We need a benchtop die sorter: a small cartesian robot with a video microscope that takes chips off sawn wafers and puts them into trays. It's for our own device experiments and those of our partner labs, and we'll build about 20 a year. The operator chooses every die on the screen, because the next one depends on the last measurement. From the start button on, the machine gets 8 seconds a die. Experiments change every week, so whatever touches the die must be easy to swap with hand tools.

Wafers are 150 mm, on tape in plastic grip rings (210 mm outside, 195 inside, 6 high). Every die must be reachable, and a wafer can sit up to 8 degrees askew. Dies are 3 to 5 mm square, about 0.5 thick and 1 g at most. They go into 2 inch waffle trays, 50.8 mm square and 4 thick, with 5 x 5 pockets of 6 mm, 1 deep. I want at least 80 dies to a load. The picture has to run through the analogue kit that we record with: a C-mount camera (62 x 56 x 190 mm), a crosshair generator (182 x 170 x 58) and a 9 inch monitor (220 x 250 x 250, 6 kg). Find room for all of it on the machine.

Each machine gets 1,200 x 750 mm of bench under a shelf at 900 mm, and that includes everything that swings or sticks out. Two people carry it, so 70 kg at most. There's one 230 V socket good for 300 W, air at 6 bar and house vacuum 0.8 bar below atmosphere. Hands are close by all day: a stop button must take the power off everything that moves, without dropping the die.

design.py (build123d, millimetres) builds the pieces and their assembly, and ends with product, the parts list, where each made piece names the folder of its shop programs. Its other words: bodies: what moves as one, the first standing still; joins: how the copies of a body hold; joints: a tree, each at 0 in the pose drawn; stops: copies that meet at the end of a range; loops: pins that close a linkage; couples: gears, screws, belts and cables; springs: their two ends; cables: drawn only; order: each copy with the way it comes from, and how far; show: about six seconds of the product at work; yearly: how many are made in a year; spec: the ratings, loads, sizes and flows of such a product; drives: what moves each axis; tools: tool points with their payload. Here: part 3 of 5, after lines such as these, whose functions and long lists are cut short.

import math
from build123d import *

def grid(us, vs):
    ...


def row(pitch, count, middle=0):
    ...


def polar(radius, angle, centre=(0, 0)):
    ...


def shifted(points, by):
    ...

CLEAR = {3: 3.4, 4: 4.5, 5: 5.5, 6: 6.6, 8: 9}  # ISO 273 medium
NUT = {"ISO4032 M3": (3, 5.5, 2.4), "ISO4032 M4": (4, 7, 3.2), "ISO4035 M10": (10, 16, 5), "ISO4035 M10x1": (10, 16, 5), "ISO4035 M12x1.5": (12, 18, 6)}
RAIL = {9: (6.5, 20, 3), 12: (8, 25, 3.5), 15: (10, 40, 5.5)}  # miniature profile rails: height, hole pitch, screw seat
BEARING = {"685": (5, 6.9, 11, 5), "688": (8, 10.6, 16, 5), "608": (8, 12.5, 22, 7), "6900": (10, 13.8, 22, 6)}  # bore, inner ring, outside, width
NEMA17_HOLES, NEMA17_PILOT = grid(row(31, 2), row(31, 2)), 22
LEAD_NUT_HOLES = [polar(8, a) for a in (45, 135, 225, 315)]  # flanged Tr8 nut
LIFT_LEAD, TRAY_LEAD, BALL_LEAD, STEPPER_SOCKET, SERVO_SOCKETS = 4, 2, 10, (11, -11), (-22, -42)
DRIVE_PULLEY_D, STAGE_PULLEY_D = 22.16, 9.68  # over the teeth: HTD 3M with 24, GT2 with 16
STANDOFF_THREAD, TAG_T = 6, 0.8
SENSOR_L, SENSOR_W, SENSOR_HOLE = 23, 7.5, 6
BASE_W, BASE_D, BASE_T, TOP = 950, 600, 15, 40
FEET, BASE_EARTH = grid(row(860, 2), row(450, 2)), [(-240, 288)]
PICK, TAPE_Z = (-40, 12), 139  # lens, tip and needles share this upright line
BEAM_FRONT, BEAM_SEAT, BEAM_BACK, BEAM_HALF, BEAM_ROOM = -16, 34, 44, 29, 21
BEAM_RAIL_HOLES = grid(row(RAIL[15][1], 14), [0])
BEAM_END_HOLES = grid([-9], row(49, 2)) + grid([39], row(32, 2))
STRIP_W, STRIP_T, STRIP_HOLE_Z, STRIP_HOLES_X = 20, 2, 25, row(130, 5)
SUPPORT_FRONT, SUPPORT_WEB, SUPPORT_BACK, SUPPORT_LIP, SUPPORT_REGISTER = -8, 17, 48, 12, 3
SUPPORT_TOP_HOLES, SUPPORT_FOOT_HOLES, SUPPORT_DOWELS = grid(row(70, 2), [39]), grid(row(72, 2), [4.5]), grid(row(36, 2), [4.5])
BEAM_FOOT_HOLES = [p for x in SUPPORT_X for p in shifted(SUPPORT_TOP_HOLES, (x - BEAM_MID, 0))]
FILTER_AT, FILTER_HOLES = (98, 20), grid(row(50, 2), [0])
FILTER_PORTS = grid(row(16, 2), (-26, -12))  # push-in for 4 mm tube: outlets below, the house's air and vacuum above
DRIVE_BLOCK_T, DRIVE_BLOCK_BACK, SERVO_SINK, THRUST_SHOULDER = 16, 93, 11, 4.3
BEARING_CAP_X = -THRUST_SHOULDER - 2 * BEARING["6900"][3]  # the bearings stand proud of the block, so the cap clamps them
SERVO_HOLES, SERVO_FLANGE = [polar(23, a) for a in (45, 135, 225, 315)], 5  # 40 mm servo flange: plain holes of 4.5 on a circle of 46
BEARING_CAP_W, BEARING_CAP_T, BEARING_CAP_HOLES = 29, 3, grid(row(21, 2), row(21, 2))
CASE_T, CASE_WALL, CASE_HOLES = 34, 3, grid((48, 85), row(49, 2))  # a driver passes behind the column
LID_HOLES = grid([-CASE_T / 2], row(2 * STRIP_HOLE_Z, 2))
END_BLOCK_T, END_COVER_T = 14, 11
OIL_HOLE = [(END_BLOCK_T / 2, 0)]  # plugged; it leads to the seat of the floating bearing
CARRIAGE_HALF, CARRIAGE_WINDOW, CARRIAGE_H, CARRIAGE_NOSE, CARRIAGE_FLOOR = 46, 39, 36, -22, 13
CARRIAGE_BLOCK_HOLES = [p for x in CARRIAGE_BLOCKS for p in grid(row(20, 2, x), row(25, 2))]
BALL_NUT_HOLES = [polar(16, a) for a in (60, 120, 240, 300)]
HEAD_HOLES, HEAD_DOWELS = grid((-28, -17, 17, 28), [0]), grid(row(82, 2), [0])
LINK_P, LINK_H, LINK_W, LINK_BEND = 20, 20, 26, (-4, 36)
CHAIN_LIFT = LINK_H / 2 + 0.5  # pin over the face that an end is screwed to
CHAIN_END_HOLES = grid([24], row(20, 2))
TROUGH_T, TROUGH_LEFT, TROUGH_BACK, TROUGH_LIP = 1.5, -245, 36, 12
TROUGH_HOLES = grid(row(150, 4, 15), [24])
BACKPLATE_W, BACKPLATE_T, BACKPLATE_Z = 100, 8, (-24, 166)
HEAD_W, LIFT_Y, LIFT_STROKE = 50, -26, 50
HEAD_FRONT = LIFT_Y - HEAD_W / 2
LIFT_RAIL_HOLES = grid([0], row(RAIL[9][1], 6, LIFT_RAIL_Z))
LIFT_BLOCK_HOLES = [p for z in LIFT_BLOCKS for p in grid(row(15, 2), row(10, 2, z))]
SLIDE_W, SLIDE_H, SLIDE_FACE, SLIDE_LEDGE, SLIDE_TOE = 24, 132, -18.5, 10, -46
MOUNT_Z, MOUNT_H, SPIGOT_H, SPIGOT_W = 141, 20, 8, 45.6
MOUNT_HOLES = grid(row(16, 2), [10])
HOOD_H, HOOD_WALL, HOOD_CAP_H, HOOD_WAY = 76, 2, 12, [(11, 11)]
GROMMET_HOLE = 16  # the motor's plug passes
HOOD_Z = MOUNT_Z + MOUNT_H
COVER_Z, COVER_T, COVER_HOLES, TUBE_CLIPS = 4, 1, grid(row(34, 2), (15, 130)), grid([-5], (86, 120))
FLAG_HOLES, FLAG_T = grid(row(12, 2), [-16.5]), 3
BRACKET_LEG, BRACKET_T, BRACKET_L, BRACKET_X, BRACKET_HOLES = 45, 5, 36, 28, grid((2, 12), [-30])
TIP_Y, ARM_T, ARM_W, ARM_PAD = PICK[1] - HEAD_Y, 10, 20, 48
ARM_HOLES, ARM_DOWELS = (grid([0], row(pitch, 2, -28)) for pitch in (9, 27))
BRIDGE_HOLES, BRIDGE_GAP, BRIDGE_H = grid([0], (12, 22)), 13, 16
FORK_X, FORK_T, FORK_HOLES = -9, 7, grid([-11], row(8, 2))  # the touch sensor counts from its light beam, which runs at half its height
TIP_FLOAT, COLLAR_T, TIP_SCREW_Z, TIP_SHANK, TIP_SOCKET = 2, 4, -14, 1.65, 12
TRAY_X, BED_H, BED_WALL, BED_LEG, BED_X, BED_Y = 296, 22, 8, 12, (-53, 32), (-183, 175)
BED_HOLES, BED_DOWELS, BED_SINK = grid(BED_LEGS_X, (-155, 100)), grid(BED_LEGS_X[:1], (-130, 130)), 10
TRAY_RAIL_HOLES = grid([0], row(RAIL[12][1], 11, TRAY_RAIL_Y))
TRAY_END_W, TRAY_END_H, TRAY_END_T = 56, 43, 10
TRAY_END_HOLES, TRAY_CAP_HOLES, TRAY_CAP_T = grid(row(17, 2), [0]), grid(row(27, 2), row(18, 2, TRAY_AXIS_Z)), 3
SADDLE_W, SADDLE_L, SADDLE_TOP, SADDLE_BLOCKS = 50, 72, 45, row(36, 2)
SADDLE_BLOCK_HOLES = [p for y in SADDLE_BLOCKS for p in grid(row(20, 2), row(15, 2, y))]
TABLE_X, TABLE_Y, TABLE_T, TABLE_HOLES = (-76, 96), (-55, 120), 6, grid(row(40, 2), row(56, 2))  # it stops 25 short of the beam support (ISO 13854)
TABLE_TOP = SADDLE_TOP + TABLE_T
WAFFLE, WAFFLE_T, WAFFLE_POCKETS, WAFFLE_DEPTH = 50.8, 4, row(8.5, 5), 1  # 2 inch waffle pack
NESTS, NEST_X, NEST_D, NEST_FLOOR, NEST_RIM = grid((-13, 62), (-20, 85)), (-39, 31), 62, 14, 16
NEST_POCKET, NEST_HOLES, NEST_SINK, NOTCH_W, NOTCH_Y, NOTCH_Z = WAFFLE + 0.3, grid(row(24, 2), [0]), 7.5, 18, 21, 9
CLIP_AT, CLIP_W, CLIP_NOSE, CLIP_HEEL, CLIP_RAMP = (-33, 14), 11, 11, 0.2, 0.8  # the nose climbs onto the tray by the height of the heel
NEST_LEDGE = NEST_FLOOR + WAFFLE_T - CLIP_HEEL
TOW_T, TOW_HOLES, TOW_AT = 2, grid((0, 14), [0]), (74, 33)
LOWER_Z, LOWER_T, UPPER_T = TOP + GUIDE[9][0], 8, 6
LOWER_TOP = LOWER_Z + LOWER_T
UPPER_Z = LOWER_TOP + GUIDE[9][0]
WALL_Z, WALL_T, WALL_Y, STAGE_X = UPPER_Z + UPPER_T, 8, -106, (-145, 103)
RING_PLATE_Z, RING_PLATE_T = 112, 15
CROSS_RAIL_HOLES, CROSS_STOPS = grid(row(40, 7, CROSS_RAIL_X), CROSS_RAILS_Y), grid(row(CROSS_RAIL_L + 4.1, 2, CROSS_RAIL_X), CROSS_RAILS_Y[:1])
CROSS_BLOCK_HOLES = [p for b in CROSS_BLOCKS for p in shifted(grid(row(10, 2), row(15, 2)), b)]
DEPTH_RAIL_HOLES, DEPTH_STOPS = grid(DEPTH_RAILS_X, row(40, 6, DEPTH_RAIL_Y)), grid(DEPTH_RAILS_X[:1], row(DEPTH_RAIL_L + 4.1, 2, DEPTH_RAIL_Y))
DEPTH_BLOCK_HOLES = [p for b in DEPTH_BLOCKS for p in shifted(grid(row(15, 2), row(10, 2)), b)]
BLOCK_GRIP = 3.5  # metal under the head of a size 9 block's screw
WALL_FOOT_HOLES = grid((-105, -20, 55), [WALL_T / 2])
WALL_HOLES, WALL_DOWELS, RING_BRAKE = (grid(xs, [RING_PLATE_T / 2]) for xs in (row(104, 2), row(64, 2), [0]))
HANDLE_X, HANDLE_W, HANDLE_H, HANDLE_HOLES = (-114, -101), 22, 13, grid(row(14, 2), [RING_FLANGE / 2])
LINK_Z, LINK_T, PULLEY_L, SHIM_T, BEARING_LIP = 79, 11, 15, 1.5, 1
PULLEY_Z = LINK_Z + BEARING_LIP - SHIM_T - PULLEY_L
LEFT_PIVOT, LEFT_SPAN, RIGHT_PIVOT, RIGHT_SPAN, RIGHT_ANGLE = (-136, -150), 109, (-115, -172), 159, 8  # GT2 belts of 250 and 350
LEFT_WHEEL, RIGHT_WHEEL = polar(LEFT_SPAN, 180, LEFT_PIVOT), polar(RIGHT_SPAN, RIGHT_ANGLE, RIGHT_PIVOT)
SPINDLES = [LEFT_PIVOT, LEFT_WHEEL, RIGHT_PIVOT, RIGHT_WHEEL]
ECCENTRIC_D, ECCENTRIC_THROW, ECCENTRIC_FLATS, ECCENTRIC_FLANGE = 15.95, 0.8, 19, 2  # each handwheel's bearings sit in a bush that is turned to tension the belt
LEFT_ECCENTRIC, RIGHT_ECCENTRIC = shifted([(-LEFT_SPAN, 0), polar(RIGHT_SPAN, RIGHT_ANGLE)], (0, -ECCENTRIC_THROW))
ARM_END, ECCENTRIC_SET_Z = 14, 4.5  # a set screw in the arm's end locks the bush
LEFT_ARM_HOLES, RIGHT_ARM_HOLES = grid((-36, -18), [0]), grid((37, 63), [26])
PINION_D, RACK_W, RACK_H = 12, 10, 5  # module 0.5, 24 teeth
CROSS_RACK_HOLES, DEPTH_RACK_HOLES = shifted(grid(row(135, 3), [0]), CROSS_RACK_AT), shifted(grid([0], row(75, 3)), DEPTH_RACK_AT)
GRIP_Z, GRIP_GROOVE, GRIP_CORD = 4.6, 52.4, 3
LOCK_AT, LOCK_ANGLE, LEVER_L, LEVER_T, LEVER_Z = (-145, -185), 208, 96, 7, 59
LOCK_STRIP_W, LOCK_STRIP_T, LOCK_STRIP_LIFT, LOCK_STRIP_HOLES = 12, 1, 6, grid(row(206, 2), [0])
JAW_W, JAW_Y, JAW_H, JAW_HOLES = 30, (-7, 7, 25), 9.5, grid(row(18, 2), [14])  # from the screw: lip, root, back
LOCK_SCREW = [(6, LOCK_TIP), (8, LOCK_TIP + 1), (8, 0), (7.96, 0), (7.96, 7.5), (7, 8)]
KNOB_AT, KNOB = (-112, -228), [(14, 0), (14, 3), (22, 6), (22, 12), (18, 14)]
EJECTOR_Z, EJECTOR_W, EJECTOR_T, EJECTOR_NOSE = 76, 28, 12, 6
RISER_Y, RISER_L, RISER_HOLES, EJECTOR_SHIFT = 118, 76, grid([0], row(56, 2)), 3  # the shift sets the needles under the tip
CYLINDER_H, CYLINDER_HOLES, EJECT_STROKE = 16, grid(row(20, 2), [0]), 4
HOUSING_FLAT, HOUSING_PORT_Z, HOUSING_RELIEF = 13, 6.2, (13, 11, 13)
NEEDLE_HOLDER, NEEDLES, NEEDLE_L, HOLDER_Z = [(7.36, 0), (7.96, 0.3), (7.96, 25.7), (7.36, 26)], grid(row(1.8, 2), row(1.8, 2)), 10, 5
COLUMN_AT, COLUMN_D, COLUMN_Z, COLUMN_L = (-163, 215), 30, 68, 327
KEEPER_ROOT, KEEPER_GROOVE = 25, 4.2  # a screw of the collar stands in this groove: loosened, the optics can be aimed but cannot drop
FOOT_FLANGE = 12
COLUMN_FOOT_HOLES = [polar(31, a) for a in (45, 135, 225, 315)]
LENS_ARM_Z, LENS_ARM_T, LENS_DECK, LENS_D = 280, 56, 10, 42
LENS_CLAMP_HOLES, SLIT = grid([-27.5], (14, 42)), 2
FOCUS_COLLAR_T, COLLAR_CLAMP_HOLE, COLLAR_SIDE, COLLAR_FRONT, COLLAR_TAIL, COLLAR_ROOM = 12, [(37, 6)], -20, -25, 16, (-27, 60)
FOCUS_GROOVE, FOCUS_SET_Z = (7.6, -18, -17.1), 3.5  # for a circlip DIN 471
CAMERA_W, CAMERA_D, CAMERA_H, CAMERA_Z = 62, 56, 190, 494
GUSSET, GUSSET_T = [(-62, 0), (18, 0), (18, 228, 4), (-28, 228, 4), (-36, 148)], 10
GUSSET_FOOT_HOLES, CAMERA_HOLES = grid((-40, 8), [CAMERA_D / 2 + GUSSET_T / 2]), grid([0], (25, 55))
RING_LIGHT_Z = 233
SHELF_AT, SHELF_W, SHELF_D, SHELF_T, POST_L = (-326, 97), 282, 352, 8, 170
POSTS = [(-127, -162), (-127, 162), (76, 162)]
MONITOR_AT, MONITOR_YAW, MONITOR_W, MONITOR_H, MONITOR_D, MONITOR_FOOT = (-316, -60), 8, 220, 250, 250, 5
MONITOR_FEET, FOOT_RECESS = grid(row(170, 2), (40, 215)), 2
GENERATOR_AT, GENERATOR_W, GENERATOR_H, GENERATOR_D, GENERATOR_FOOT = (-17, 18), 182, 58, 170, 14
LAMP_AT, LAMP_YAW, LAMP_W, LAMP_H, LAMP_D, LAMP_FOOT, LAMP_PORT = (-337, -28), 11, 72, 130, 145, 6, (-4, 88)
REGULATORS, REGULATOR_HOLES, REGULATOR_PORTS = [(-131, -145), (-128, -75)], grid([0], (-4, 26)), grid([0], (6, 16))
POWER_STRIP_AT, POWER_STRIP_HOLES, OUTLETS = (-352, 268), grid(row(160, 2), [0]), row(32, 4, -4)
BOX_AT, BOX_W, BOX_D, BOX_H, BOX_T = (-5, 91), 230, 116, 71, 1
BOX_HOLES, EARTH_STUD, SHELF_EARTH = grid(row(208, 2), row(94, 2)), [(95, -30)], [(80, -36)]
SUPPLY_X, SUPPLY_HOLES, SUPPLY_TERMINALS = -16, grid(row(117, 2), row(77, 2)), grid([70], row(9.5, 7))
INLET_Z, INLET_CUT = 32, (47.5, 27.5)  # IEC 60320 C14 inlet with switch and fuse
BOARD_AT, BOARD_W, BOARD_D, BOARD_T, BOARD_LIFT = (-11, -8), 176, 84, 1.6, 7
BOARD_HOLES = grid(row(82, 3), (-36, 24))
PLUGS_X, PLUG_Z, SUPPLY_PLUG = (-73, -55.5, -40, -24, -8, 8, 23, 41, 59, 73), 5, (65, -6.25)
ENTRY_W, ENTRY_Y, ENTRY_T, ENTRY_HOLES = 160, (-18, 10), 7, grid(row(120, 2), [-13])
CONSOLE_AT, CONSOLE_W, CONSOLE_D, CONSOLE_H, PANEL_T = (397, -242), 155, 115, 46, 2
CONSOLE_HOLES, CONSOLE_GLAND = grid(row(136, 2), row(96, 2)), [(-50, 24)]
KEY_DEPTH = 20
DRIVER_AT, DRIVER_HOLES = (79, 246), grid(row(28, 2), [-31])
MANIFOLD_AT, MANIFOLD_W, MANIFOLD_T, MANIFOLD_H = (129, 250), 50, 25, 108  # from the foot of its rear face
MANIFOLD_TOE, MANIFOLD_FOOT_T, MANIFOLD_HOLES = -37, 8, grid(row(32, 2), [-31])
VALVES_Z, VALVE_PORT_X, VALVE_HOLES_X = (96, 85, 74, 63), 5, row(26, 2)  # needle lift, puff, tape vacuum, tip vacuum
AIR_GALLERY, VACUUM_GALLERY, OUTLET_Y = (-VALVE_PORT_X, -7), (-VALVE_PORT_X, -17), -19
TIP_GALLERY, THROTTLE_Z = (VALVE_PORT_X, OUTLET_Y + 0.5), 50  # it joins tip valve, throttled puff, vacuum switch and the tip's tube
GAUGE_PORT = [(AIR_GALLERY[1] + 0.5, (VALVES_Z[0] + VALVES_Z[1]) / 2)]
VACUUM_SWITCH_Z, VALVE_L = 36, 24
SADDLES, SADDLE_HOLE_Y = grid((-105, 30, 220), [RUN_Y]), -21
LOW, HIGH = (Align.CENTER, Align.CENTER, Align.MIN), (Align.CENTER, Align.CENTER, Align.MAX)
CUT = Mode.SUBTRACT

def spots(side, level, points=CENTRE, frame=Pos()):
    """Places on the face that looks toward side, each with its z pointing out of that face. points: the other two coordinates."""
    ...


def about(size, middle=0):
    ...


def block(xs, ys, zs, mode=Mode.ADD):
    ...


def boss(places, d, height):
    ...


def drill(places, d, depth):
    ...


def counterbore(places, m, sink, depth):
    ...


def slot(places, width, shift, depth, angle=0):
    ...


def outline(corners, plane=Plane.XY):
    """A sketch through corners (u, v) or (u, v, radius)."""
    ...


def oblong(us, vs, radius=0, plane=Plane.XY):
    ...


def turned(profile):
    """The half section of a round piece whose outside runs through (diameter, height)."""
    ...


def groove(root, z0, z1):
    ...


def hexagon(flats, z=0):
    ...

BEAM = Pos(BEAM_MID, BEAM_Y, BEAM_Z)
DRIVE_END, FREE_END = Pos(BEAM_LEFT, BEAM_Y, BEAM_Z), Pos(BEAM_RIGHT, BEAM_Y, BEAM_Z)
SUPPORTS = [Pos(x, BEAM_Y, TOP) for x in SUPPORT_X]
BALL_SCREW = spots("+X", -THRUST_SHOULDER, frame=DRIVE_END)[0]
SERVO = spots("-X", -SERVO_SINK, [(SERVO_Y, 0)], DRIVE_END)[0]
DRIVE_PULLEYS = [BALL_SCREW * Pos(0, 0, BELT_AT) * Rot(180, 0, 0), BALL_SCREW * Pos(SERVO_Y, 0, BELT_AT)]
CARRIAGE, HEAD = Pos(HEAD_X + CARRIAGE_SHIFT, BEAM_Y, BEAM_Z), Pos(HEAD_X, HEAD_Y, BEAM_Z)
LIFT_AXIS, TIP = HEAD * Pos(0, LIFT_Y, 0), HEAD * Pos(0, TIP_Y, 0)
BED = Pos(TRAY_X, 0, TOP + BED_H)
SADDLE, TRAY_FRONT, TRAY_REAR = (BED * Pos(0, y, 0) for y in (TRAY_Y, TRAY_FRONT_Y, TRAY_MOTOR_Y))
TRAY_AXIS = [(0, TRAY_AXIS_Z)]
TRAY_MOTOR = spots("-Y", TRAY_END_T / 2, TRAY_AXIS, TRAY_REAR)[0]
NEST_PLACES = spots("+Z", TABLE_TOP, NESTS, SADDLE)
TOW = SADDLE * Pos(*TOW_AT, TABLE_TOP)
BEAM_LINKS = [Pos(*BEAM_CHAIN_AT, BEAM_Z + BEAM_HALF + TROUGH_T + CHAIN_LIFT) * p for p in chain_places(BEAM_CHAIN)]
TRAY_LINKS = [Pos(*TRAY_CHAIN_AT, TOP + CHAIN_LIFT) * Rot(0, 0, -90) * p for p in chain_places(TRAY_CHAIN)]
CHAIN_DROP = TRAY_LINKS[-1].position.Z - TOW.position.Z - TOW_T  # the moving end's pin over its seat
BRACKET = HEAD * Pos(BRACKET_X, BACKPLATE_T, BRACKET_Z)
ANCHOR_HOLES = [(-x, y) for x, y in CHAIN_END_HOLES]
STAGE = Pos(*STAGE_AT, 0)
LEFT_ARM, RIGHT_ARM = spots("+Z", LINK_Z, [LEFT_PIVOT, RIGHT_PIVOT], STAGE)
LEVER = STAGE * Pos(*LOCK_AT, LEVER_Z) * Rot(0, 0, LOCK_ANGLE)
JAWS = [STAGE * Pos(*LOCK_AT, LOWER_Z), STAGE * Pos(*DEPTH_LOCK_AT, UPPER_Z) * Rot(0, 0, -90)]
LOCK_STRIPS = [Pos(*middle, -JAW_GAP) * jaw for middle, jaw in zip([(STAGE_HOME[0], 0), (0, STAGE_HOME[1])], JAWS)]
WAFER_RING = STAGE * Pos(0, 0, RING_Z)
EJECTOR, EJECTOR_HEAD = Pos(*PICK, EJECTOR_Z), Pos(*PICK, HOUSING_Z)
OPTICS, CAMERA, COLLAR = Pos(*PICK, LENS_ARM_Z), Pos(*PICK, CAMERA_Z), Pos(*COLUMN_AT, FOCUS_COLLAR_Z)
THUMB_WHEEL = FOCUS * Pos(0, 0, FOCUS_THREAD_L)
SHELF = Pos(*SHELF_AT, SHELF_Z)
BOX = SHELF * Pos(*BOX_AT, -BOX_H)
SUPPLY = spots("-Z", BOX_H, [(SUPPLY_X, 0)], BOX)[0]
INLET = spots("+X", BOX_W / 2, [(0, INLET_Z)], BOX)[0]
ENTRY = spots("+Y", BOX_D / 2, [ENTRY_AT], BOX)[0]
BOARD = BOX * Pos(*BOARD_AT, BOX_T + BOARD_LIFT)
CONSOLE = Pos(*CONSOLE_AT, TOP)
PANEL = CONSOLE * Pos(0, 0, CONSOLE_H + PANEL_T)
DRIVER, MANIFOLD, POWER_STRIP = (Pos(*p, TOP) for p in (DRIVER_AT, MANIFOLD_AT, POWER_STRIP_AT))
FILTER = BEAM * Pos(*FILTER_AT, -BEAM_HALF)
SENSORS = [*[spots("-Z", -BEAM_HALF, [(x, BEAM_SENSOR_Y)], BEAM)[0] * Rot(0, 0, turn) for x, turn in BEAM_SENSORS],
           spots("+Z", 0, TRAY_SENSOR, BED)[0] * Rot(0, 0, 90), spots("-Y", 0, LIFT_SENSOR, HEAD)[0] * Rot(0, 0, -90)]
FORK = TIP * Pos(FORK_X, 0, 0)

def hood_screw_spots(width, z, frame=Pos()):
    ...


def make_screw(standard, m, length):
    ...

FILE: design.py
def make_ball_nut():
    with BuildPart() as part:
        revolve(turned([(23, -30), (23.98, -29.5), (23.98, 0), (40, 0), (40, 10)]), Axis.Z)
        block(about(30), about(50), (-30, 10), Mode.INTERSECT)
        drill(spots("+Z", 10), 12.1, 40)
        drill(spots("+Z", 10, BALL_NUT_HOLES), CLEAR[4], 10)
    return part.part


def motor_section(side, corner, z=0):
    a, b = side / 2, side / 2 - corner
    return outline([(a, b), (b, a), (-b, a), (-a, b), (-a, -b), (-b, -a), (b, -a), (a, -b)], Plane.XY.offset(z))


def make_servo_motor():
    with BuildPart() as part:
        extrude(oblong(about(40), about(40), 3), -8)
        extrude(motor_section(40, 6), -72)
        boss(spots("-Z", -72), 38, 26)  # encoder
        boss(spots("+Z", 0), 30, 2.5)
        for z in SERVO_SOCKETS:  # power and encoder sockets
            block(about(14), (20, 28), about(14, z))
        drill(spots("+Z", 2.5), 8.1, 72)
        drill(spots("+Z", 0, SERVO_HOLES), CLEAR[4], SERVO_FLANGE)
        slot([Pos(*polar(26, a), -SERVO_FLANGE) * Rot(0, 0, a) for a in (45, 135, 225, 315)], 7.5, 6, 67)  # room for the screws' heads
    return part.part


def make_servo_shaft():
    with BuildPart() as part:
        revolve(turned([(8, -69), (8, 24.5), (7, 25)]), Axis.Z)
        block((3.5, 5), about(8), (5, 25), CUT)
    return part.part


def make_stepper(length):
    with BuildPart() as part:
        extrude(motor_section(42.3, 3), -8)
        extrude(motor_section(42, 5), -length)
        extrude(motor_section(42.3, 3, -length), 9)
        boss(spots("+Z", 0), NEMA17_PILOT - 0.04, 2)
        block(about(16, STEPPER_SOCKET[0]), about(6, STEPPER_SOCKET[1]), (-length - 6, -length))  # keyed socket
        drill(spots("+Z", 2), 8.1, length - 2)
        drill(spots("+Z", 0, NEMA17_HOLES), 3, 4.5)
    return part.part


def make_lead_screw(length):
    with BuildPart() as part:
        revolve(turned([(8, -29), (8, 2), (7.9, 2), (7.9, length - 0.5), (7, length)]), Axis.Z)
    return part.part


def make_lead_nut():
    with BuildPart() as part:
        revolve(turned([(10.2, -10), (10.2, 0), (22, 0), (22, 3.5), (10.2, 3.5), (10.2, 5)]), Axis.Z)
        drill(spots("+Z", 5), 8.1, 15)
        drill(spots("+Z", 5, LEAD_NUT_HOLES), 3.5, 5)
    return part.part


def toothed(d, teeth, gap, z):
    with BuildSketch(Plane.XY.offset(z)) as sketch:
        Circle(d / 2)
        with PolarLocations(d / 2 - 0.1 * gap, teeth):
            Circle(gap / 2, mode=CUT)
    return sketch.sketch


def make_drive_pulley():
    with BuildPart() as part:
        extrude(toothed(DRIVE_PULLEY_D, 24, 2, 0), 5.15, both=True)
        boss(spots("+Z", 5.15) + spots("-Z", -5.15), 26, 1.2)
        boss(spots("+Z", 6.35), 16, 7.5)
        drill(spots("+Z", 14), 8, 21)
        drill(spots("+X", 8, [(0, 10)]), 4, 8)
    return part.part


def make_stage_pulley():
    with BuildPart() as part:
        Cylinder(6.5, 7, align=LOW)
        extrude(toothed(STAGE_PULLEY_D, 16, 1.2, 7), 7)
        boss(spots("-Z", PULLEY_L), 13, 1)
        drill(spots("-Z", 0), 5, PULLEY_L)
        drill(spots("+X", 7, [(0, 3)]), 3, 7)
    return part.part


def make_belt(span, pulley, thickness, width):
    with BuildPart() as part:  # the belt's back alone, without its teeth
        with BuildSketch():
            with Locations((span / 2, 0)):
                SlotCenterToCenter(span, pulley + 2 * thickness)
                SlotCenterToCenter(span, pulley + 0.04, mode=CUT)
        extrude(amount=width / 2, both=True)
    return part.part


def make_rack(length, pitch):
    with BuildPart() as part:  # rack and pinion are drawn to their pitch lines
        block(about(length), about(RACK_W), (0, RACK_H))
        counterbore(spots("+Z", RACK_H, grid(row(pitch, 3), [0])), 3, 3, RACK_H)
    return part.part


def make_pinion_shaft(drop):
    d, top = PINION_D - 0.1, LINK_Z + LINK_T - PULLEY_Z - 0.2
    with BuildPart() as part:
        revolve(turned([(8, -drop), (8, 0), (5, 0), (5, top - 0.3), (4.4, top)]), Axis.Z)
        boss(spots("+Z", -drop), d, RACK_H)
        block((2, 3), about(6), (0, 7), CUT)
        drill(spots("+Z", top), 3, 8)
    return part.part


def make_air_cylinder():
    with BuildPart() as part:
        extrude(oblong(about(27), (-8, 10), 2), CYLINDER_H)
        drill(spots("+Z", CYLINDER_H), 4.1, 12)
        drill(spots("-Z", 0, CYLINDER_HOLES), CLEAR[3], CYLINDER_H)
        drill(spots("+Y", 10, [(0, 9)]), 5, 5)
    return part.part


def make_cylinder_rod():
    top = CYLINDER_H + HOLDER_Z
    with BuildPart() as part:
        revolve(turned([(4, 4), (4, top), (3, top), (3, top + 5)]), Axis.Z)
    return part.part


def make_needle():
    with BuildPart() as part:
        revolve(turned([(0.7, 0), (0.7, NEEDLE_L - 2), (0.1, NEEDLE_L)]), Axis.Z)
    return part.part


def make_pickup_tip():
    with BuildPart() as part:
        revolve(turned([(1.5, -5), (4, -2), (4, 0), (1.58, 0), (1.58, 11)]), Axis.Z)
        drill(spots("+Z", 11), 1, 16)  # holds 4.8 g at 0.6 bar of vacuum
    return part.part


# ==== Bought pieces: cable chain

CHEEK = 1.8


def chain_cheeks(pin_x, to_x, inner):
    """A pair of side plates with their noses round the pin at pin_x. The inner ones carry the pins."""
    y, way = LINK_W / 2 - (2 * CHEEK + 0.15 if inner else CHEEK), math.copysign(1, pin_x - to_x)
    half = [(to_x, LINK_H / 2), (pin_x + 2 * way, LINK_H / 2), (pin_x + 7.5 * way, 3.5)]
    for face in (-y - CHEEK, y):
        extrude(outline(half + [(x, -z) for x, z in reversed(half)], Plane.XZ.offset(-face)), CHEEK, dir=(0, 1, 0))
    if inner:
        boss(spots("+Y", y, [(pin_x, 0)]) + spots("-Y", -y, [(pin_x, 0)]), 5, 2 * CHEEK)
    else:
        drill(spots("+Y", LINK_W / 2, [(pin_x, 0)]), 5.2, LINK_W)


def chain_walls(xs):
    for side in (-1, 1):
        block(xs, (side * (LINK_W / 2 - 2 * CHEEK - 0.5), side * LINK_W / 2), about(LINK_H))


def make_chain_link():
    with BuildPart() as part:
        chain_cheeks(0, LINK_P / 2, False)
        chain_cheeks(LINK_P, LINK_P / 2, True)
        chain_walls(about(3, LINK_P / 2))
        for z in row(LINK_H - 1.5, 2):  # crossbars
            block(about(12, LINK_P / 2), about(LINK_W - 4 * CHEEK - 0.8), about(1.5, z))
    return part.part


def make_chain_end(way, drop):
    """way -1: the fixed end, with pins; 1: the moving end, with eyes."""
    with BuildPart() as part:
        chain_cheeks(0, way * 10, way < 0)
        chain_walls((way * 8.5, way * 18))
        block((way * 10, way * 29), about(LINK_W + 2), (way * (drop - 3), way * drop))
        drill(spots("+Z", LINK_H, [(way * x, y) for x, y in CHAIN_END_HOLES]), CLEAR[3], 2 * LINK_H)
    return part.part


# ==== Bought pieces: optics and video

def make_camera():
    front = -CAMERA_D / 2
    with BuildPart() as part:
        extrude(oblong(about(CAMERA_W), about(CAMERA_D), 5), CAMERA_H - 5)
        extrude(oblong(about(48), (6, 74), 4, Plane.XZ), 3 - front)  # tripod plate
        drill(spots("-Y", front - 3, grid([0], (24, 40))), 6.35, 8)  # 1/4-20 UNC
        for z in row(4, 4, 131):  # vents
            block(about(42), (front, front + 2), about(2, z), CUT)
        drill(spots("+Y", -front, CAMERA_HOLES), 5, 8)
    return part.part


def make_case_screw_head():
    with BuildPart() as part:
        revolve(turned([(4.5, 0), (4.5, 0.8), (3, 1.5)]), Axis.Z)
        for size in ((2.6, 0.6), (0.6, 2.6)):
            block(*map(about, size), (0.5, 1.5), CUT)
    return part.part


def make_camera_nose():
    with BuildPart() as part:
        extrude(oblong(about(CAMERA_W), about(CAMERA_D), 5), -8)
        chamfer(part.faces().sort_by(Axis.Z)[0].edges(), 4)
        drill(spots("-Z", -8), 25.4, 5)  # C-mount, 1-32 UN
    return part.part


def make_camera_back():
    with BuildPart() as part:
        extrude(oblong(about(CAMERA_W), about(CAMERA_D), 5), 5)
        boss(spots("+Z", 5, [(17, -12)]), 9, 14)
        boss(spots("+Z", 5, [(-18, 8)]), 10, 4)
        revolve(turned([(10, 5), (10, 9), (14, 9), (14, 22), (9, 22), (7, 46)]), Axis.Z)  # BNC plug and its boot
    return part.part


def make_zoom_lens():
    shoulder, bottom = LENS_ARM_Z + LENS_ARM_T - CAMERA_Z, RING_LIGHT_Z + 2 - CAMERA_Z
    with BuildPart() as part:
        revolve(turned([(LENS_D - 2, bottom), (LENS_D, bottom + 1), (LENS_D, shoulder), (45, shoulder), (45, -116), (40, -112),
                        (40, -40), (36, -20), (36, -14), (30, -14), (30, -8), (25.4, -8), (25.4, -4)]), Axis.Z)
        for z in (-148, -130):  # zoom ring
            revolve(groove(43, z, z + 2), Axis.Z, mode=CUT)
        drill(spots("-Z", bottom), 30, 4)
    return part.part


def make_ring_light():
    with BuildPart() as part:
        revolve(turned([(54, 0), (60, 3), (60, 23), (56, 25)]), Axis.Z)
        boss(spots("-X", 0, [(0, 13)]), 19, 56)
        drill(spots("-Z", 0), LENS_D + 0.1, 25)
        drill(spots("+Y", 30, [(0, 16)]), 4, 12)
    return part.part


def make_monitor_cabinet():
    with BuildPart() as part:
        extrude(oblong(about(MONITOR_W), (0, MONITOR_H), 4, Plane.XZ.offset(-20)), 20 - MONITOR_D)
        block(about(MONITOR_W - 4), (20, MONITOR_D - 2), (2, MONITOR_H - 2), CUT)
        boss(spots("-Z", 0, MONITOR_FEET), 18, MONITOR_FOOT)
        with Locations(*[(0, y, z) for y, z in grid(row(12, 10, 150), (50, 200))]):  # vents
            Box(MONITOR_W, 4, 40, mode=CUT)
    return part.part


def make_monitor_bezel():
    with BuildPart() as part:
        extrude(oblong(about(MONITOR_W), (0, MONITOR_H), 4, Plane.XZ), -20)
        loft([oblong(about(196), (56, 234), 4, Plane.XZ), oblong(about(176), (68, 224), 8, Plane.XZ.offset(-20))], mode=CUT)
        extrude(oblong(about(190), (14, 42), 2, Plane.XZ), -4, mode=CUT)
        boss(spots("-Y", 4, grid(row(19, 5, -44), [29])), 10, 9)
        for x in (20, 38, 56, 80):
            block(about(12, x), (-1, 4), (25, 33))
    return part.part


def make_picture_tube():
    with BuildPart() as part:
        with BuildSketch(Plane.XY.offset(69)):  # the curved face
            with BuildLine():
                ThreePointArc((-87, 18), (0, 9), (87, 18))
                Polyline((87, 18), (87, 20), (-87, 20), (-87, 18))
            make_face()
        extrude(amount=154)
        extrude(oblong(about(174), (69, 223), 8, Plane.XZ), -20, mode=Mode.INTERSECT)
        extrude(oblong(about(190), (62, 230), 10, Plane.XZ.offset(-20)), -4)
    return part.part


def make_generator_case():
    with BuildPart() as part:
        extrude(oblong(about(GENERATOR_W), (0, GENERATOR_H), 4, Plane.XZ), -GENERATOR_D)
        extrude(oblong(about(GENERATOR_W - 6), (3, GENERATOR_H - 3), 2, Plane.XZ), -5, mode=CUT)
        block(about(GENERATOR_W - 4), (7, GENERATOR_D - 2), (2, GENERATOR_H - 2), CUT)
        boss(spots("-Z", 0, grid(row(140, 2), (30, 145))), 16, GENERATOR_FOOT)
    return part.part


def make_generator_knob():
    with BuildPart() as part:
        revolve(turned([(13, 0), (13, 3), (11, 3), (10, 13)]), Axis.Z)
    return part.part


def make_rocker():
    with BuildPart() as part:
        block(about(15), about(22), (0, 2))
        extrude(outline([(-8, 2), (8, 2), (8, 7), (0, 4), (-8, 3)], Plane.YZ), 5.5, both=True)
    return part.part


def make_lamp_house():
    with BuildPart() as part:
        extrude(oblong(about(LAMP_W), (0, LAMP_H), 3, Plane.XZ), -LAMP_D)
        extrude(oblong(about(LAMP_W - 4), (2, LAMP_H - 2), 2, Plane.XZ), -2, mode=CUT)
        block(about(LAMP_W - 4), (4, LAMP_D - 2), (2, LAMP_H - 2), CUT)
        with Locations(*[(0, 75, z) for z in row(9, 6, 85)]):  # vents
            Box(LAMP_W, 80, 3, mode=CUT)
        boss(spots("-Z", 0, grid(row(48, 2), (15, 130))), 14, LAMP_FOOT)
    return part.part


def make_lamp_port():
    with BuildPart() as part:
        revolve(turned([(29, 0), (29, 12), (26, 14)]), Axis.Z)
        boss(spots("+X", 0, [(0, 7)]), 4, 22)  # thumb screw
        boss(spots("+X", 19, [(0, 7)]), 10, 7)
    return part.part


# ==== Bought pieces: electrics and air

def make_sensor():
    with BuildPart() as part:
        block(about(SENSOR_L), about(SENSOR_W), (0, SENSOR_W))
        drill(spots("-Z", 0, [(SENSOR_HOLE, 0)]), 3.2, SENSOR_W)
    return part.part


def make_touch_sensor():
    with BuildPart() as part:
        block((-14, 2), about(13.4), (0, FORK_T))
        block((-4, 2), about(6), (0, FORK_T), CUT)
        drill(spots("-Z", 0, FORK_HOLES), 3.2, FORK_T)
    return part.part


def make_power_supply():
    with BuildPart() as part:
        block((-79.5, 62.5), about(97), (0, 30))
        block((62.5, 79.5), about(97), (0, 8))
        block((64, 77), about(70), (8, 18))
        boss(spots("+Z", 18, SUPPLY_TERMINALS), 6, 2)  # terminals: L, N, earth, two minus, two plus
        drill(spots("-Z", 0, SUPPLY_HOLES), 3, 4)
    return part.part


def make_mains_inlet():
    with BuildPart() as part:
        extrude(oblong(about(51.5), about(31), 2), 3)
        extrude(oblong(about(INLET_CUT[0] - 0.4), about(INLET_CUT[1] - 0.4), 1.5), -22)
        block(about(10), about(INLET_CUT[1] + 1), (-BOX_T - 3, -BOX_T))  # snaps
        block((-21, -4), about(23), (-14, 3), CUT)
        block((8, 20), about(19), (3, 6))  # rocker
    return part.part


def make_appliance_plug():
    with BuildPart() as part:
        block(about(17.04), about(23), (-14, 3))
        extrude(oblong(about(22), (-18, 14), 4, Plane.XY.offset(3)), 18)
        boss(spots("-Y", -18, [(0, 12)]), 10, 16)
    return part.part


def make_grommet():
    rim = GROMMET_HOLE + 3
    with BuildPart() as part:  # slit along one side, it goes round the finished cable; drawn shut
        revolve(turned([(rim - 1.5, -BOX_T - 2), (rim, -BOX_T), (GROMMET_HOLE, -BOX_T), (GROMMET_HOLE, 0), (rim, 0), (rim - 1.5, 2)]), Axis.Z)
        drill(spots("+Z", 2), 5.5, BOX_T + 4)
    return part.part


def make_cable_entry():
    with BuildPart() as part:  # its two halves and their rubber inserts are drawn as one
        extrude(oblong(about(ENTRY_W), ENTRY_Y, 3), ENTRY_T)
        drill(spots("-Z", 0, grid(PLUGS_X, [0])), 5, ENTRY_T)
        drill(spots("-Z", 0, ENTRY_HOLES), CLEAR[3], ENTRY_T)
    return part.part


def make_key_body(bezel, barrel):
    with BuildPart() as part:
        extrude(oblong(about(bezel), about(bezel), 1), 6)
        boss(spots("-Z", 0), barrel, KEY_DEPTH)
    return part.part


def make_key_cap(bezel):
    with BuildPart() as part:
        extrude(oblong(about(bezel - 2.5), about(bezel - 2.5), 1.5), 4)
        chamfer(part.faces().sort_by(Axis.Z)[-1].edges(), 0.8)
    return part.part


def make_stop_body():
    with BuildPart() as part:
        revolve(turned([(16, -KEY_DEPTH), (16, 0), (19, 0), (19, 4)]), Axis.Z)
    return part.part


def make_stop_cap():
    with BuildPart() as part:
        revolve(turned([(21, 0), (21, 9), (18, 11)]), Axis.Z)
    return part.part


def make_terminal_strip():
    with BuildPart() as part:
        block(about(110), about(10), (0, 9))
        drill(spots("+Z", 9, grid(row(5.08, 20), [0])), 2.6, 2)
    return part.part


def make_servo_driver():
    with BuildPart() as part:
        extrude(oblong(about(46), about(46), 2), 102)
        block(about(46), (-36, 0), (0, 3))
        for x in row(28, 2):  # plug-in terminals
            block(about(10, x), about(36), (102, 110))
        block((-18, -4), (-23, -22), (58, 90), CUT)  # display
        drill(spots("-Z", 0, DRIVER_HOLES), CLEAR[3], 3)
    return part.part


def make_valve(height):
    with BuildPart() as part:
        extrude(oblong(about(34), about(height), 1), VALVE_L)
        drill(spots("-Z", 0, grid(VALVE_HOLES_X, [0])), 3.2, VALVE_L)
    return part.part


def make_hose_barb(bore=1.8):
    with BuildPart() as part:
        revolve(turned([(5, -4), (5, 0), (2.8, 0), (2.8, 6), (3.4, 6), (2.6, 9)]), Axis.Z)
        extrude(hexagon(7), 3)
        drill(spots("+Z", 9), 1.8, 12)
        drill(spots("+Z", 9), bore, 13)
    return part.part


def make_air_gauge():
    with BuildPart() as part:
        revolve(turned([(5, -4), (5, 3), (15, 3), (15, 11.5), (14, 12)]), Axis.Z)
        extrude(hexagon(8), 3)
        drill(spots("+Z", 12), 12.5, 0.5)  # dial
    return part.part


def make_tip_elbow():
    with BuildPart() as part:
        block(about(6), about(6), (0, 7))
        boss(spots("-Z", 0), 3, 3)
        boss(spots("+X", 3, [(0, 4)]), 3.2, 6)
        drill(spots("-Z", -3), 1.2, 7.8)
        drill(spots("+X", 9, [(0, 4)]), 1.4, 9)
    return part.part


def make_air_filter():
    with BuildPart() as part:
        block(about(60), about(16), (-3, 0))
        extrude(oblong(about(39), about(39), 4), -44)
        revolve(turned([(8, -98), (8, -90), (20, -86), (25, -78), (25, -66), (23, -66), (23, -60), (27, -60), (27, -44)]), Axis.Z)
        drill(spots("+Z", 0, FILTER_HOLES), CLEAR[3], 3)
        boss(spots("+Y", 19.5, FILTER_PORTS), 10, 4)
        drill(spots("+Y", 23.5, FILTER_PORTS), 4.1, 14)
    return part.part


def make_regulator():
    with BuildPart() as part:
        block(about(18), (-9, 31), (0, 3))
        extrude(outline([(-9, 0), (9, 0), (9, 15), (3, 15), (-9, 3)], Plane.XZ.offset(-1)), -20)
        drill(spots("-Z", 0, REGULATOR_HOLES), CLEAR[3], 3)
        drill(spots("-Z", 0, REGULATOR_PORTS), 4.1, 8)  # push-in for 4 mm tube
    return part.part


def make_regulator_knob():
    with BuildPart() as part:
        revolve(turned([(14, 0), (14, 5), (22, 5), (22, 11), (17, 11), (17, 15), (22, 15), (22, 25), (19, 27)]), Axis.Z)
    return part.part


def make_power_strip():
    with BuildPart() as part:
        extrude(oblong(about(146), about(42), 4), 28)
        block(about(170), about(16), (0, 3))
        block(about(23, 52), (7, 21), about(17, 14), CUT)  # IEC 60320 C14 inlet for the mains cord
        drill(spots("-Z", 0, POWER_STRIP_HOLES), CLEAR[3], 3)
    return part.part


def make_mains_plug():
    with BuildPart() as part:
        extrude(oblong(about(20), about(28), 5), 20)
        revolve(turned([(14, 20), (9, 34)]), Axis.Z)
    return part.part

def make_tube_clip():
    with BuildPart() as part:
        block(about(12), about(8), (0, 7))
        block(about(8), about(8), (1, 5.6), CUT)
    return part.part


def make_spring_plunger():
    with BuildPart() as part:
        revolve(turned([(2, 0), (3, 0.5), (3, 2), (6, 2), (6, 14)]), Axis.Z)
        extrude(hexagon(3, 14), -2.5, mode=CUT)
    return part.part


def make_waffle_tray():
    with BuildPart() as part:
        extrude(oblong(about(WAFFLE), about(WAFFLE), 2.5), WAFFLE_T)
        with Locations(*spots("+Z", WAFFLE_T, grid(WAFFLE_POCKETS, WAFFLE_POCKETS))):
            Box(6, 6, WAFFLE_DEPTH, align=HIGH, mode=CUT)
    return part.part


def make_cable_saddle():
    with BuildPart() as part:
        extrude(outline([(-26, 0), (-14, 0), (-14, 18, 2), (14, 18, 2), (14, 0), (15.5, 0), (15.5, 19.5, 3), (-15.5, 19.5, 3), (-15.5, 3), (-26, 3)], Plane.YZ), 5, both=True)
        drill(spots("-Z", 0, [(0, SADDLE_HOLE_Y)]), CLEAR[3], 3)
    return part.part


# ==== Screws: name -> (body, standard, thread, length, places)
# Set screws, the ball screw's nut and all screws on what moves have medium threadlocker, and plugs have thread sealant

CAP, BUTTON, SET = "ISO4762", "ISO7380", "ISO4026"
UNDERSIDE = TOP - BASE_T
STAGE_PULLEYS = spots("+Z", PULLEY_Z, SPINDLES, STAGE)
HANDWHEELS, PIVOT_CAPS = (spots("+Z", LINK_Z + LINK_T, points, STAGE) for points in ([LEFT_WHEEL, RIGHT_WHEEL], [LEFT_PIVOT, RIGHT_PIVOT]))
STAGE_BEARINGS = [STAGE * Pos(*p, LINK_Z + BEARING_LIP + z) for p in SPINDLES for z in (0, BEARING["685"][3])]
ECCENTRICS = [LEFT_ARM * Pos(*LEFT_ECCENTRIC, 0), RIGHT_ARM * Pos(*RIGHT_ECCENTRIC, 0)]
THRUST_BEARINGS = [BALL_SCREW * Pos(0, 0, z) for z in (-6, -12)]
TRAY_BEARING = spots("-Y", 1, TRAY_AXIS, TRAY_FRONT)[0]
REGULATOR_PLACES = spots("+Z", SHELF_T, REGULATORS, SHELF)
REGULATOR_KNOBS = [r * Pos(-3, 11, 9) * Rot(0, -45, 0) for r in REGULATOR_PLACES]
HOOD, HOOD_CAP = LIFT_AXIS * Pos(0, 0, HOOD_Z), LIFT_AXIS * Pos(0, 0, HOOD_Z + HOOD_H)
GROMMET = spots("+Z", HOOD_CAP_H, HOOD_WAY, HOOD_CAP)[0]
GLAND, INLET_PLUG = spots("+Y", CONSOLE_D / 2, CONSOLE_GLAND, CONSOLE)[0], INLET * Pos(-12.5, 0, 0)
BARBS = [*spots("+Z", MANIFOLD_H, [AIR_GALLERY, VACUUM_GALLERY], MANIFOLD), *spots("+X", MANIFOLD_W / 2, grid([OUTLET_Y], VALVES_Z), MANIFOLD),
         *spots("+Y", 10, [(0, EJECTOR_NOSE + 9)], EJECTOR), *spots("+Y", HOUSING_FLAT, [(0, HOUSING_PORT_Z)], EJECTOR_HEAD)]
VALVES, VACUUM_SWITCH = spots("+Y", 0, grid([0], VALVES_Z), MANIFOLD), spots("+Y", 0, [(0, VACUUM_SWITCH_Z)], MANIFOLD)[0]
THROTTLE, GAUGE = spots("+X", MANIFOLD_W / 2, [(OUTLET_Y, THROTTLE_Z), *GAUGE_PORT], MANIFOLD)
STRIP = CONSOLE * Pos(6, -4, BOX_T)
BELT_LID = DRIVE_END * Pos(-DRIVE_BLOCK_T, BEAM_FRONT, 0)
CLIPS = [n * Pos(*CLIP_AT, NEST_LEDGE) for n in NEST_PLACES]
STUD = BOX * Pos(*EARTH_STUD[0], BOX_T)  # the inlet's earth has its own nut; over it lie the leads to supply, shelf and base plate
STUD_TAGS = [STUD, *[STUD * Pos(0, 0, NUT["ISO4032 M4"][2] + k * TAG_T) for k in (1, 2, 3)]]
BONDS = spots("-Z", BOX_H, SHELF_EARTH, BOX) + spots("+Z", TOP, BASE_EARTH)

SCREWS = {
    "Beam rail screw": ("frame", CAP, 3, 12, spots("-Y", BEAM_SEAT - RAIL[15][2], BEAM_RAIL_HOLES, BEAM)),
    "Beam cover screw": ("frame", BUTTON, 3, 8, spots("-Y", BEAM_FRONT - STRIP_T, grid(STRIP_HOLES_X, row(2 * STRIP_HOLE_Z, 2)), BEAM)),
    "Beam foot screw": ("frame", CAP, 5, 20, spots("-Z", -BEAM_HALF - SUPPORT_LIP, BEAM_FOOT_HOLES, BEAM)),
    "Support screw": ("frame", CAP, 6, 25, [p for s in SUPPORTS for p in spots("-Z", -BASE_T, SUPPORT_FOOT_HOLES, s)]),
    "Drive block screw": ("frame", CAP, 3, 20, spots("-X", 4 - DRIVE_BLOCK_T, BEAM_END_HOLES, DRIVE_END)),
    "Bearing cap screw": ("frame", CAP, 3, 10, spots("-X", BEARING_CAP_X - BEARING_CAP_T, BEARING_CAP_HOLES, DRIVE_END)),
    "Servo screw": ("frame", CAP, 4, 14, spots("-Z", -SERVO_FLANGE, SERVO_HOLES, SERVO)),
    "Belt case screw": ("frame", CAP, 3, 30, spots("-X", 10 - DRIVE_BLOCK_T - CASE_T, CASE_HOLES, DRIVE_END)),
    "Belt lid screw": ("frame", BUTTON, 3, 8, spots("-Y", -STRIP_T, LID_HOLES, BELT_LID)),
    "End cover screw": ("frame", CAP, 3, 30, spots("+X", END_BLOCK_T + END_COVER_T - 3.5, BEAM_END_HOLES, FREE_END)),
    "Oil plug": ("frame", SET, 5, 5, spots("-Y", BEAM_FRONT - STRIP_T, OIL_HOLE, FREE_END)),
    "Screw pulley set screw": ("ball screw", SET, 4, 4, spots("+X", 7.5, [(0, 10)], DRIVE_PULLEYS[0])),
    "Servo pulley set screw": ("servo rotor", SET, 4, 4, spots("+X", 7.5, [(0, 10)], DRIVE_PULLEYS[1])),
    "Beam sensor screw": ("frame", CAP, 3, 12, [p * Pos(SENSOR_HOLE, 0, SENSOR_W) for p in SENSORS[:3]]),
    "Filter screw": ("frame", CAP, 3, 10, spots("-Z", -3, FILTER_HOLES, FILTER)),
    "Trough screw": ("frame", BUTTON, 3, 8, spots("+Z", BEAM_HALF + TROUGH_T, TROUGH_HOLES, BEAM)),
    "Anchor screw": ("frame", CAP, 3, 10, [p for links in (BEAM_LINKS, TRAY_LINKS) for p in spots("+Z", 3 - CHAIN_LIFT, ANCHOR_HOLES, links[0])]),
    "Carriage screw": ("carriage", CAP, 3, 8, spots("-Y", CARRIAGE_FLOOR, CARRIAGE_BLOCK_HOLES, CARRIAGE)),
    "Ball nut screw": ("carriage", CAP, 4, 16, spots("+X", CARRIAGE_HALF + 10, BALL_NUT_HOLES, CARRIAGE)),
    "Backplate screw": ("carriage", CAP, 5, 12, spots("-Y", 5, HEAD_HOLES, HEAD)),
    "Flag screw": ("carriage", CAP, 3, 8, spots("-Y", 3, FLAG_HOLES, HEAD)),
    "Bracket screw": ("carriage", CAP, 4, 12, spots("+Y", BRACKET_T, BRACKET_HOLES, BRACKET)),
    "Head chain screw": ("carriage", CAP, 3, 8, spots("-Z", CHAIN_DROP - 3, CHAIN_END_HOLES, BEAM_LINKS[-1])),
    "Lift rail screw": ("carriage", CAP, 3, 10, spots("-Y", -RAIL[9][2], LIFT_RAIL_HOLES, HEAD)),
    "Lift sensor screw": ("carriage", CAP, 3, 12, [SENSORS[4] * Pos(SENSOR_HOLE, 0, SENSOR_W)]),
    "Mount screw": ("carriage", CAP, 4, 16, spots("+Y", BACKPLATE_T, shifted(MOUNT_HOLES, (0, MOUNT_Z)), HEAD)),
    "Lift motor screw": ("carriage", CAP, 3, 25, spots("-Z", MOUNT_Z + 7, NEMA17_HOLES, LIFT_AXIS)),
    "Hood screw": ("carriage", BUTTON, 3, 8, hood_screw_spots(HEAD_W, SPIGOT_H / 2, HOOD) + hood_screw_spots(HEAD_W, -SPIGOT_H / 2, HOOD_CAP)),
    "Head cover screw": ("carriage", BUTTON, 3, 6, spots("-Y", HEAD_FRONT, COVER_HOLES, HEAD)),
    "Slide screw": ("lift slide", CAP, 3, 10, spots("-Y", SLIDE_FACE + 1, LIFT_BLOCK_HOLES, HEAD)),
    "Lift nut screw": ("lift slide", CAP, 3, 10, spots("+Z", SLIDE_H + 3.5, LEAD_NUT_HOLES, LIFT_AXIS)),
    "Pickup arm screw": ("lift slide", CAP, 4, 16, spots("-Z", 4 - ARM_T, ARM_HOLES, HEAD)),
    "Bridge screw": ("lift slide", CAP, 3, 20, spots("+Z", BRIDGE_H - 3.5, BRIDGE_HOLES, TIP)),
    "Touch sensor screw": ("lift slide", CAP, 3, 14, spots("+Z", FORK_T, FORK_HOLES, FORK)),
    "Tip set screw": ("tip", SET, 2.5, 3, spots("-Y", -3.79, [(0, TIP_SCREW_Z)], TIP)),
    "Bed screw": ("frame", CAP, 4, 20, spots("+Z", -BED_SINK, BED_HOLES, BED)),
    "Tray rail screw": ("frame", CAP, 3, 10, spots("+Z", RAIL[12][2], TRAY_RAIL_HOLES, BED)),
    "Tray end screw": ("frame", CAP, 4, 14, [p for end in (TRAY_FRONT, TRAY_REAR) for p in spots("-Z", -BED_WALL, TRAY_END_HOLES, end)]),
    "Tray cap screw": ("frame", CAP, 4, 12, spots("-Y", -TRAY_END_T / 2 - TRAY_CAP_T, TRAY_CAP_HOLES, TRAY_FRONT)),
    "Tray motor screw": ("frame", CAP, 3, 10, spots("+Z", TRAY_END_T - 4, NEMA17_HOLES, TRAY_MOTOR)),
    "Tray sensor screw": ("frame", CAP, 3, 12, [SENSORS[3] * Pos(SENSOR_HOLE, 0, SENSOR_W)]),
    "Saddle screw": ("tray table", CAP, 3, 25, spots("+Z", SADDLE_TOP - 10, SADDLE_BLOCK_HOLES, SADDLE)),
    "Tray nut screw": ("tray table", CAP, 3, 8, spots("+Y", SADDLE_L / 2 + 3.5, shifted(LEAD_NUT_HOLES, TRAY_AXIS[0]), SADDLE)),
    "Table screw": ("tray table", CAP, 3, 10, spots("+Z", TABLE_TOP - 3.2, TABLE_HOLES, SADDLE)),
    "Nest screw": ("tray table", CAP, 3, 12, [p for n in NEST_PLACES for p in spots("+Z", NEST_FLOOR - NEST_SINK, NEST_HOLES, n)]),
    "Tow screw": ("tray table", CAP, 3, 8, spots("+Z", TOW_T, TOW_HOLES, TOW)),
    "Table chain screw": ("tray table", CAP, 3, 8, spots("-Z", CHAIN_DROP - 3, CHAIN_END_HOLES, TRAY_LINKS[-1])),
    "Cross rail screw": ("frame", CAP, 3, 10, spots("+Z", TOP + RAIL[9][2], CROSS_RAIL_HOLES, STAGE)),
    "Cross rack screw": ("frame", CAP, 3, 8, spots("+Z", TOP + RACK_H - 3, CROSS_RACK_HOLES, STAGE)),
    "Cross strip screw": ("frame", BUTTON, 3, 12, spots("+Z", LOCK_STRIP_T, LOCK_STRIP_HOLES, LOCK_STRIPS[0])),
    "Lower plate screw": ("lower stage", CAP, 3, 6, spots("+Z", LOWER_Z + BLOCK_GRIP, CROSS_BLOCK_HOLES, STAGE)),
    "Cross jaw screw": ("lower stage", CAP, 4, 12, spots("+Z", LOWER_T - 4, JAW_HOLES, JAWS[0])),
    "Depth rail screw": ("lower stage", CAP, 3, 10, spots("+Z", LOWER_TOP + RAIL[9][2], DEPTH_RAIL_HOLES, STAGE)),
    "Depth rack screw": ("lower stage", CAP, 3, 8, spots("+Z", LOWER_TOP + RACK_H - 3, DEPTH_RACK_HOLES, STAGE)),
    "Depth strip screw": ("lower stage", BUTTON, 3, 12, spots("+Z", LOCK_STRIP_T, LOCK_STRIP_HOLES, LOCK_STRIPS[1])),
    "Left arm screw": ("lower stage", CAP, 3, 35, spots("+Z", LINK_T - 3.5, LEFT_ARM_HOLES, LEFT_ARM)),
    "Left tension screw": ("lower stage", SET, 3, 6, spots("-X", -6 - ECCENTRIC_D / 2, [(0, ECCENTRIC_SET_Z)], ECCENTRICS[0])),
    "Knob screw": ("lower stage", BUTTON, 3, 20, spots("+Z", LOWER_TOP + KNOB[-1][1], [KNOB_AT], STAGE)),
    "Lever set screw": ("lock lever", SET, 4, 6, spots("-X", -6 - LOCK_SCREW[3][0] / 2, [(0, LEVER_T / 2)], LEVER)),
    "Upper plate screw": ("upper stage", CAP, 3, 6, spots("+Z", UPPER_Z + BLOCK_GRIP, DEPTH_BLOCK_HOLES, STAGE)),
    "Depth jaw screw": ("upper stage", CAP, 4, 14, spots("+Z", UPPER_T, JAW_HOLES, JAWS[1])),
    "Wall foot screw": ("upper stage", CAP, 4, 12, spots("-Z", UPPER_Z, shifted(WALL_FOOT_HOLES, (0, WALL_Y)), STAGE)),
    "Wall screw": ("upper stage", CAP, 4, 12, spots("-Y", WALL_Y + 4, shifted(WALL_HOLES, (0, RING_PLATE_Z)), STAGE)),
    "Handle screw": ("ring", CAP, 3, 20, spots("-X", HANDLE_X[0], HANDLE_HOLES, WAFER_RING)),
    "Right arm screw": ("upper stage", CAP, 3, 16, spots("+Z", LINK_T - 5.5, RIGHT_ARM_HOLES, RIGHT_ARM)),
    "Right tension screw": ("upper stage", SET, 3, 6, spots("+X", 6 + ECCENTRIC_D / 2, [(0, ECCENTRIC_SET_Z)], ECCENTRICS[1])),
    "Left pinion set screw": ("left pinion", SET, 3, 4, spots("+X", 6, [(0, 3)], STAGE_PULLEYS[0])),
    "Right pinion set screw": ("right pinion", SET, 3, 4, spots("+X", 6, [(0, 3)], STAGE_PULLEYS[2])),
    "Left wheel set screw": ("left handwheel", SET, 3, 4, spots("+X", 6, [(0, 3)], STAGE_PULLEYS[1]) + spots("+X", 6, [(0, GRIP_Z)], HANDWHEELS[0])),
    "Right wheel set screw": ("right handwheel", SET, 3, 4, spots("+X", 6, [(0, 3)], STAGE_PULLEYS[3]) + spots("+X", 6, [(0, GRIP_Z)], HANDWHEELS[1])),
    "Left pivot screw": ("left pinion", BUTTON, 3, 8, [PIVOT_CAPS[0] * Pos(0, 0, 3)]),
    "Right pivot screw": ("right pinion", BUTTON, 3, 8, [PIVOT_CAPS[1] * Pos(0, 0, 3)]),
    "Ejector screw": ("frame", CAP, 3, 25, spots("-Z", 3.2, CYLINDER_HOLES, EJECTOR)),
    "Riser screw": ("frame", CAP, 5, 50, spots("+Z", EJECTOR_T - 6, shifted(RISER_HOLES, (0, RISER_Y)), EJECTOR)),
    "Column screw": ("frame", CAP, 8, 30, spots("-Z", TOP + FOOT_FLANGE, [COLUMN_AT])),
    "Column foot screw": ("frame", CAP, 8, 25, spots("+Z", TOP + FOOT_FLANGE, shifted(COLUMN_FOOT_HOLES, COLUMN_AT))),
    "Collar screw": ("frame", CAP, 5, 35, spots("-X", COLLAR_SIDE, COLLAR_CLAMP_HOLE, COLLAR)),
    "Keeper screw": ("frame", SET, 4, 8, spots("-X", -8 - KEEPER_ROOT / 2, [(0, FOCUS_COLLAR_T / 2)], COLLAR)),
    "Focus set screw": ("focus screw", SET, 3, 6, spots("+X", 9, [(0, FOCUS_SET_Z)], THUMB_WHEEL)),
    "Lens clamp screw": ("optics", CAP, 5, 25, spots("+X", 15, LENS_CLAMP_HOLES, OPTICS)),
    "Camera bracket screw": ("optics", CAP, 5, 20, spots("-Z", LENS_ARM_T - LENS_DECK, GUSSET_FOOT_HOLES, OPTICS)),
    "Camera screw": ("optics", CAP, 5, 16, spots("+Y", CAMERA_D / 2 + GUSSET_T, CAMERA_HOLES, CAMERA)),
    "Ring light set screw": ("optics", SET, 4, 8, spots("+Y", PICK[1] + LENS_D / 2 + 8, [(PICK[0], RING_LIGHT_Z + 16)])),
    "Post screw": ("frame", CAP, 6, 25, spots("-Z", UNDERSIDE, shifted(POSTS, SHELF_AT))),
    "Shelf screw": ("frame", CAP, 6, 16, spots("+Z", SHELF_T - 3, POSTS, SHELF)),
    "Supply screw": ("frame", CAP, 3, 8, spots("-Z", 3 - SHELF_T, SUPPLY_HOLES, SUPPLY)),
    "Regulator screw": ("frame", CAP, 3, 10, [p for r in REGULATOR_PLACES for p in spots("+Z", 3, REGULATOR_HOLES, r)]),
    "Board screw": ("frame", BUTTON, 3, 8, spots("+Z", BOARD_T, BOARD_HOLES, BOARD)),
    "Entry screw": ("frame", CAP, 3, 12, spots("+Z", ENTRY_T, ENTRY_HOLES, ENTRY)),
    "Earth screw": ("frame", BUTTON, 4, 12, spots("-Z", 0, EARTH_STUD, BOX)),
    "Bonding screw": ("frame", BUTTON, 4, 8, [p * Pos(0, 0, TAG_T) for p in BONDS]),
    "Control box screw": ("frame", BUTTON, 3, 6, spots("-Z", 0, BOX_HOLES, BOX)),
    "Panel screw": ("frame", BUTTON, 3, 6, spots("+Z", 0, CONSOLE_HOLES, PANEL)),
    "Valve screw": ("frame", CAP, 3, 30, spots("+Y", VALVE_L, grid(VALVE_HOLES_X, (*VALVES_Z, VACUUM_SWITCH_Z)), MANIFOLD)),
    "Gallery plug": ("frame", SET, 6, 6, spots("-Z", 0.5, [TIP_GALLERY], MANIFOLD)),
    "Manifold screw": ("frame", CAP, 4, 16, spots("+Z", MANIFOLD_FOOT_T, MANIFOLD_HOLES, MANIFOLD)),
    "Service screw": ("frame", CAP, 3, 10, spots("+Z", 3, DRIVER_HOLES, DRIVER) + spots("+Z", 3, POWER_STRIP_HOLES, POWER_STRIP)
                      + spots("+Z", TOP + 3, shifted(SADDLES, (0, SADDLE_HOLE_Y)))),
}


def placed(places, piece):
    return [place * piece for place in places]


def screws(name):
    _, standard, m, length, places = SCREWS[name]
    return placed(places, make_screw(standard, m, length))
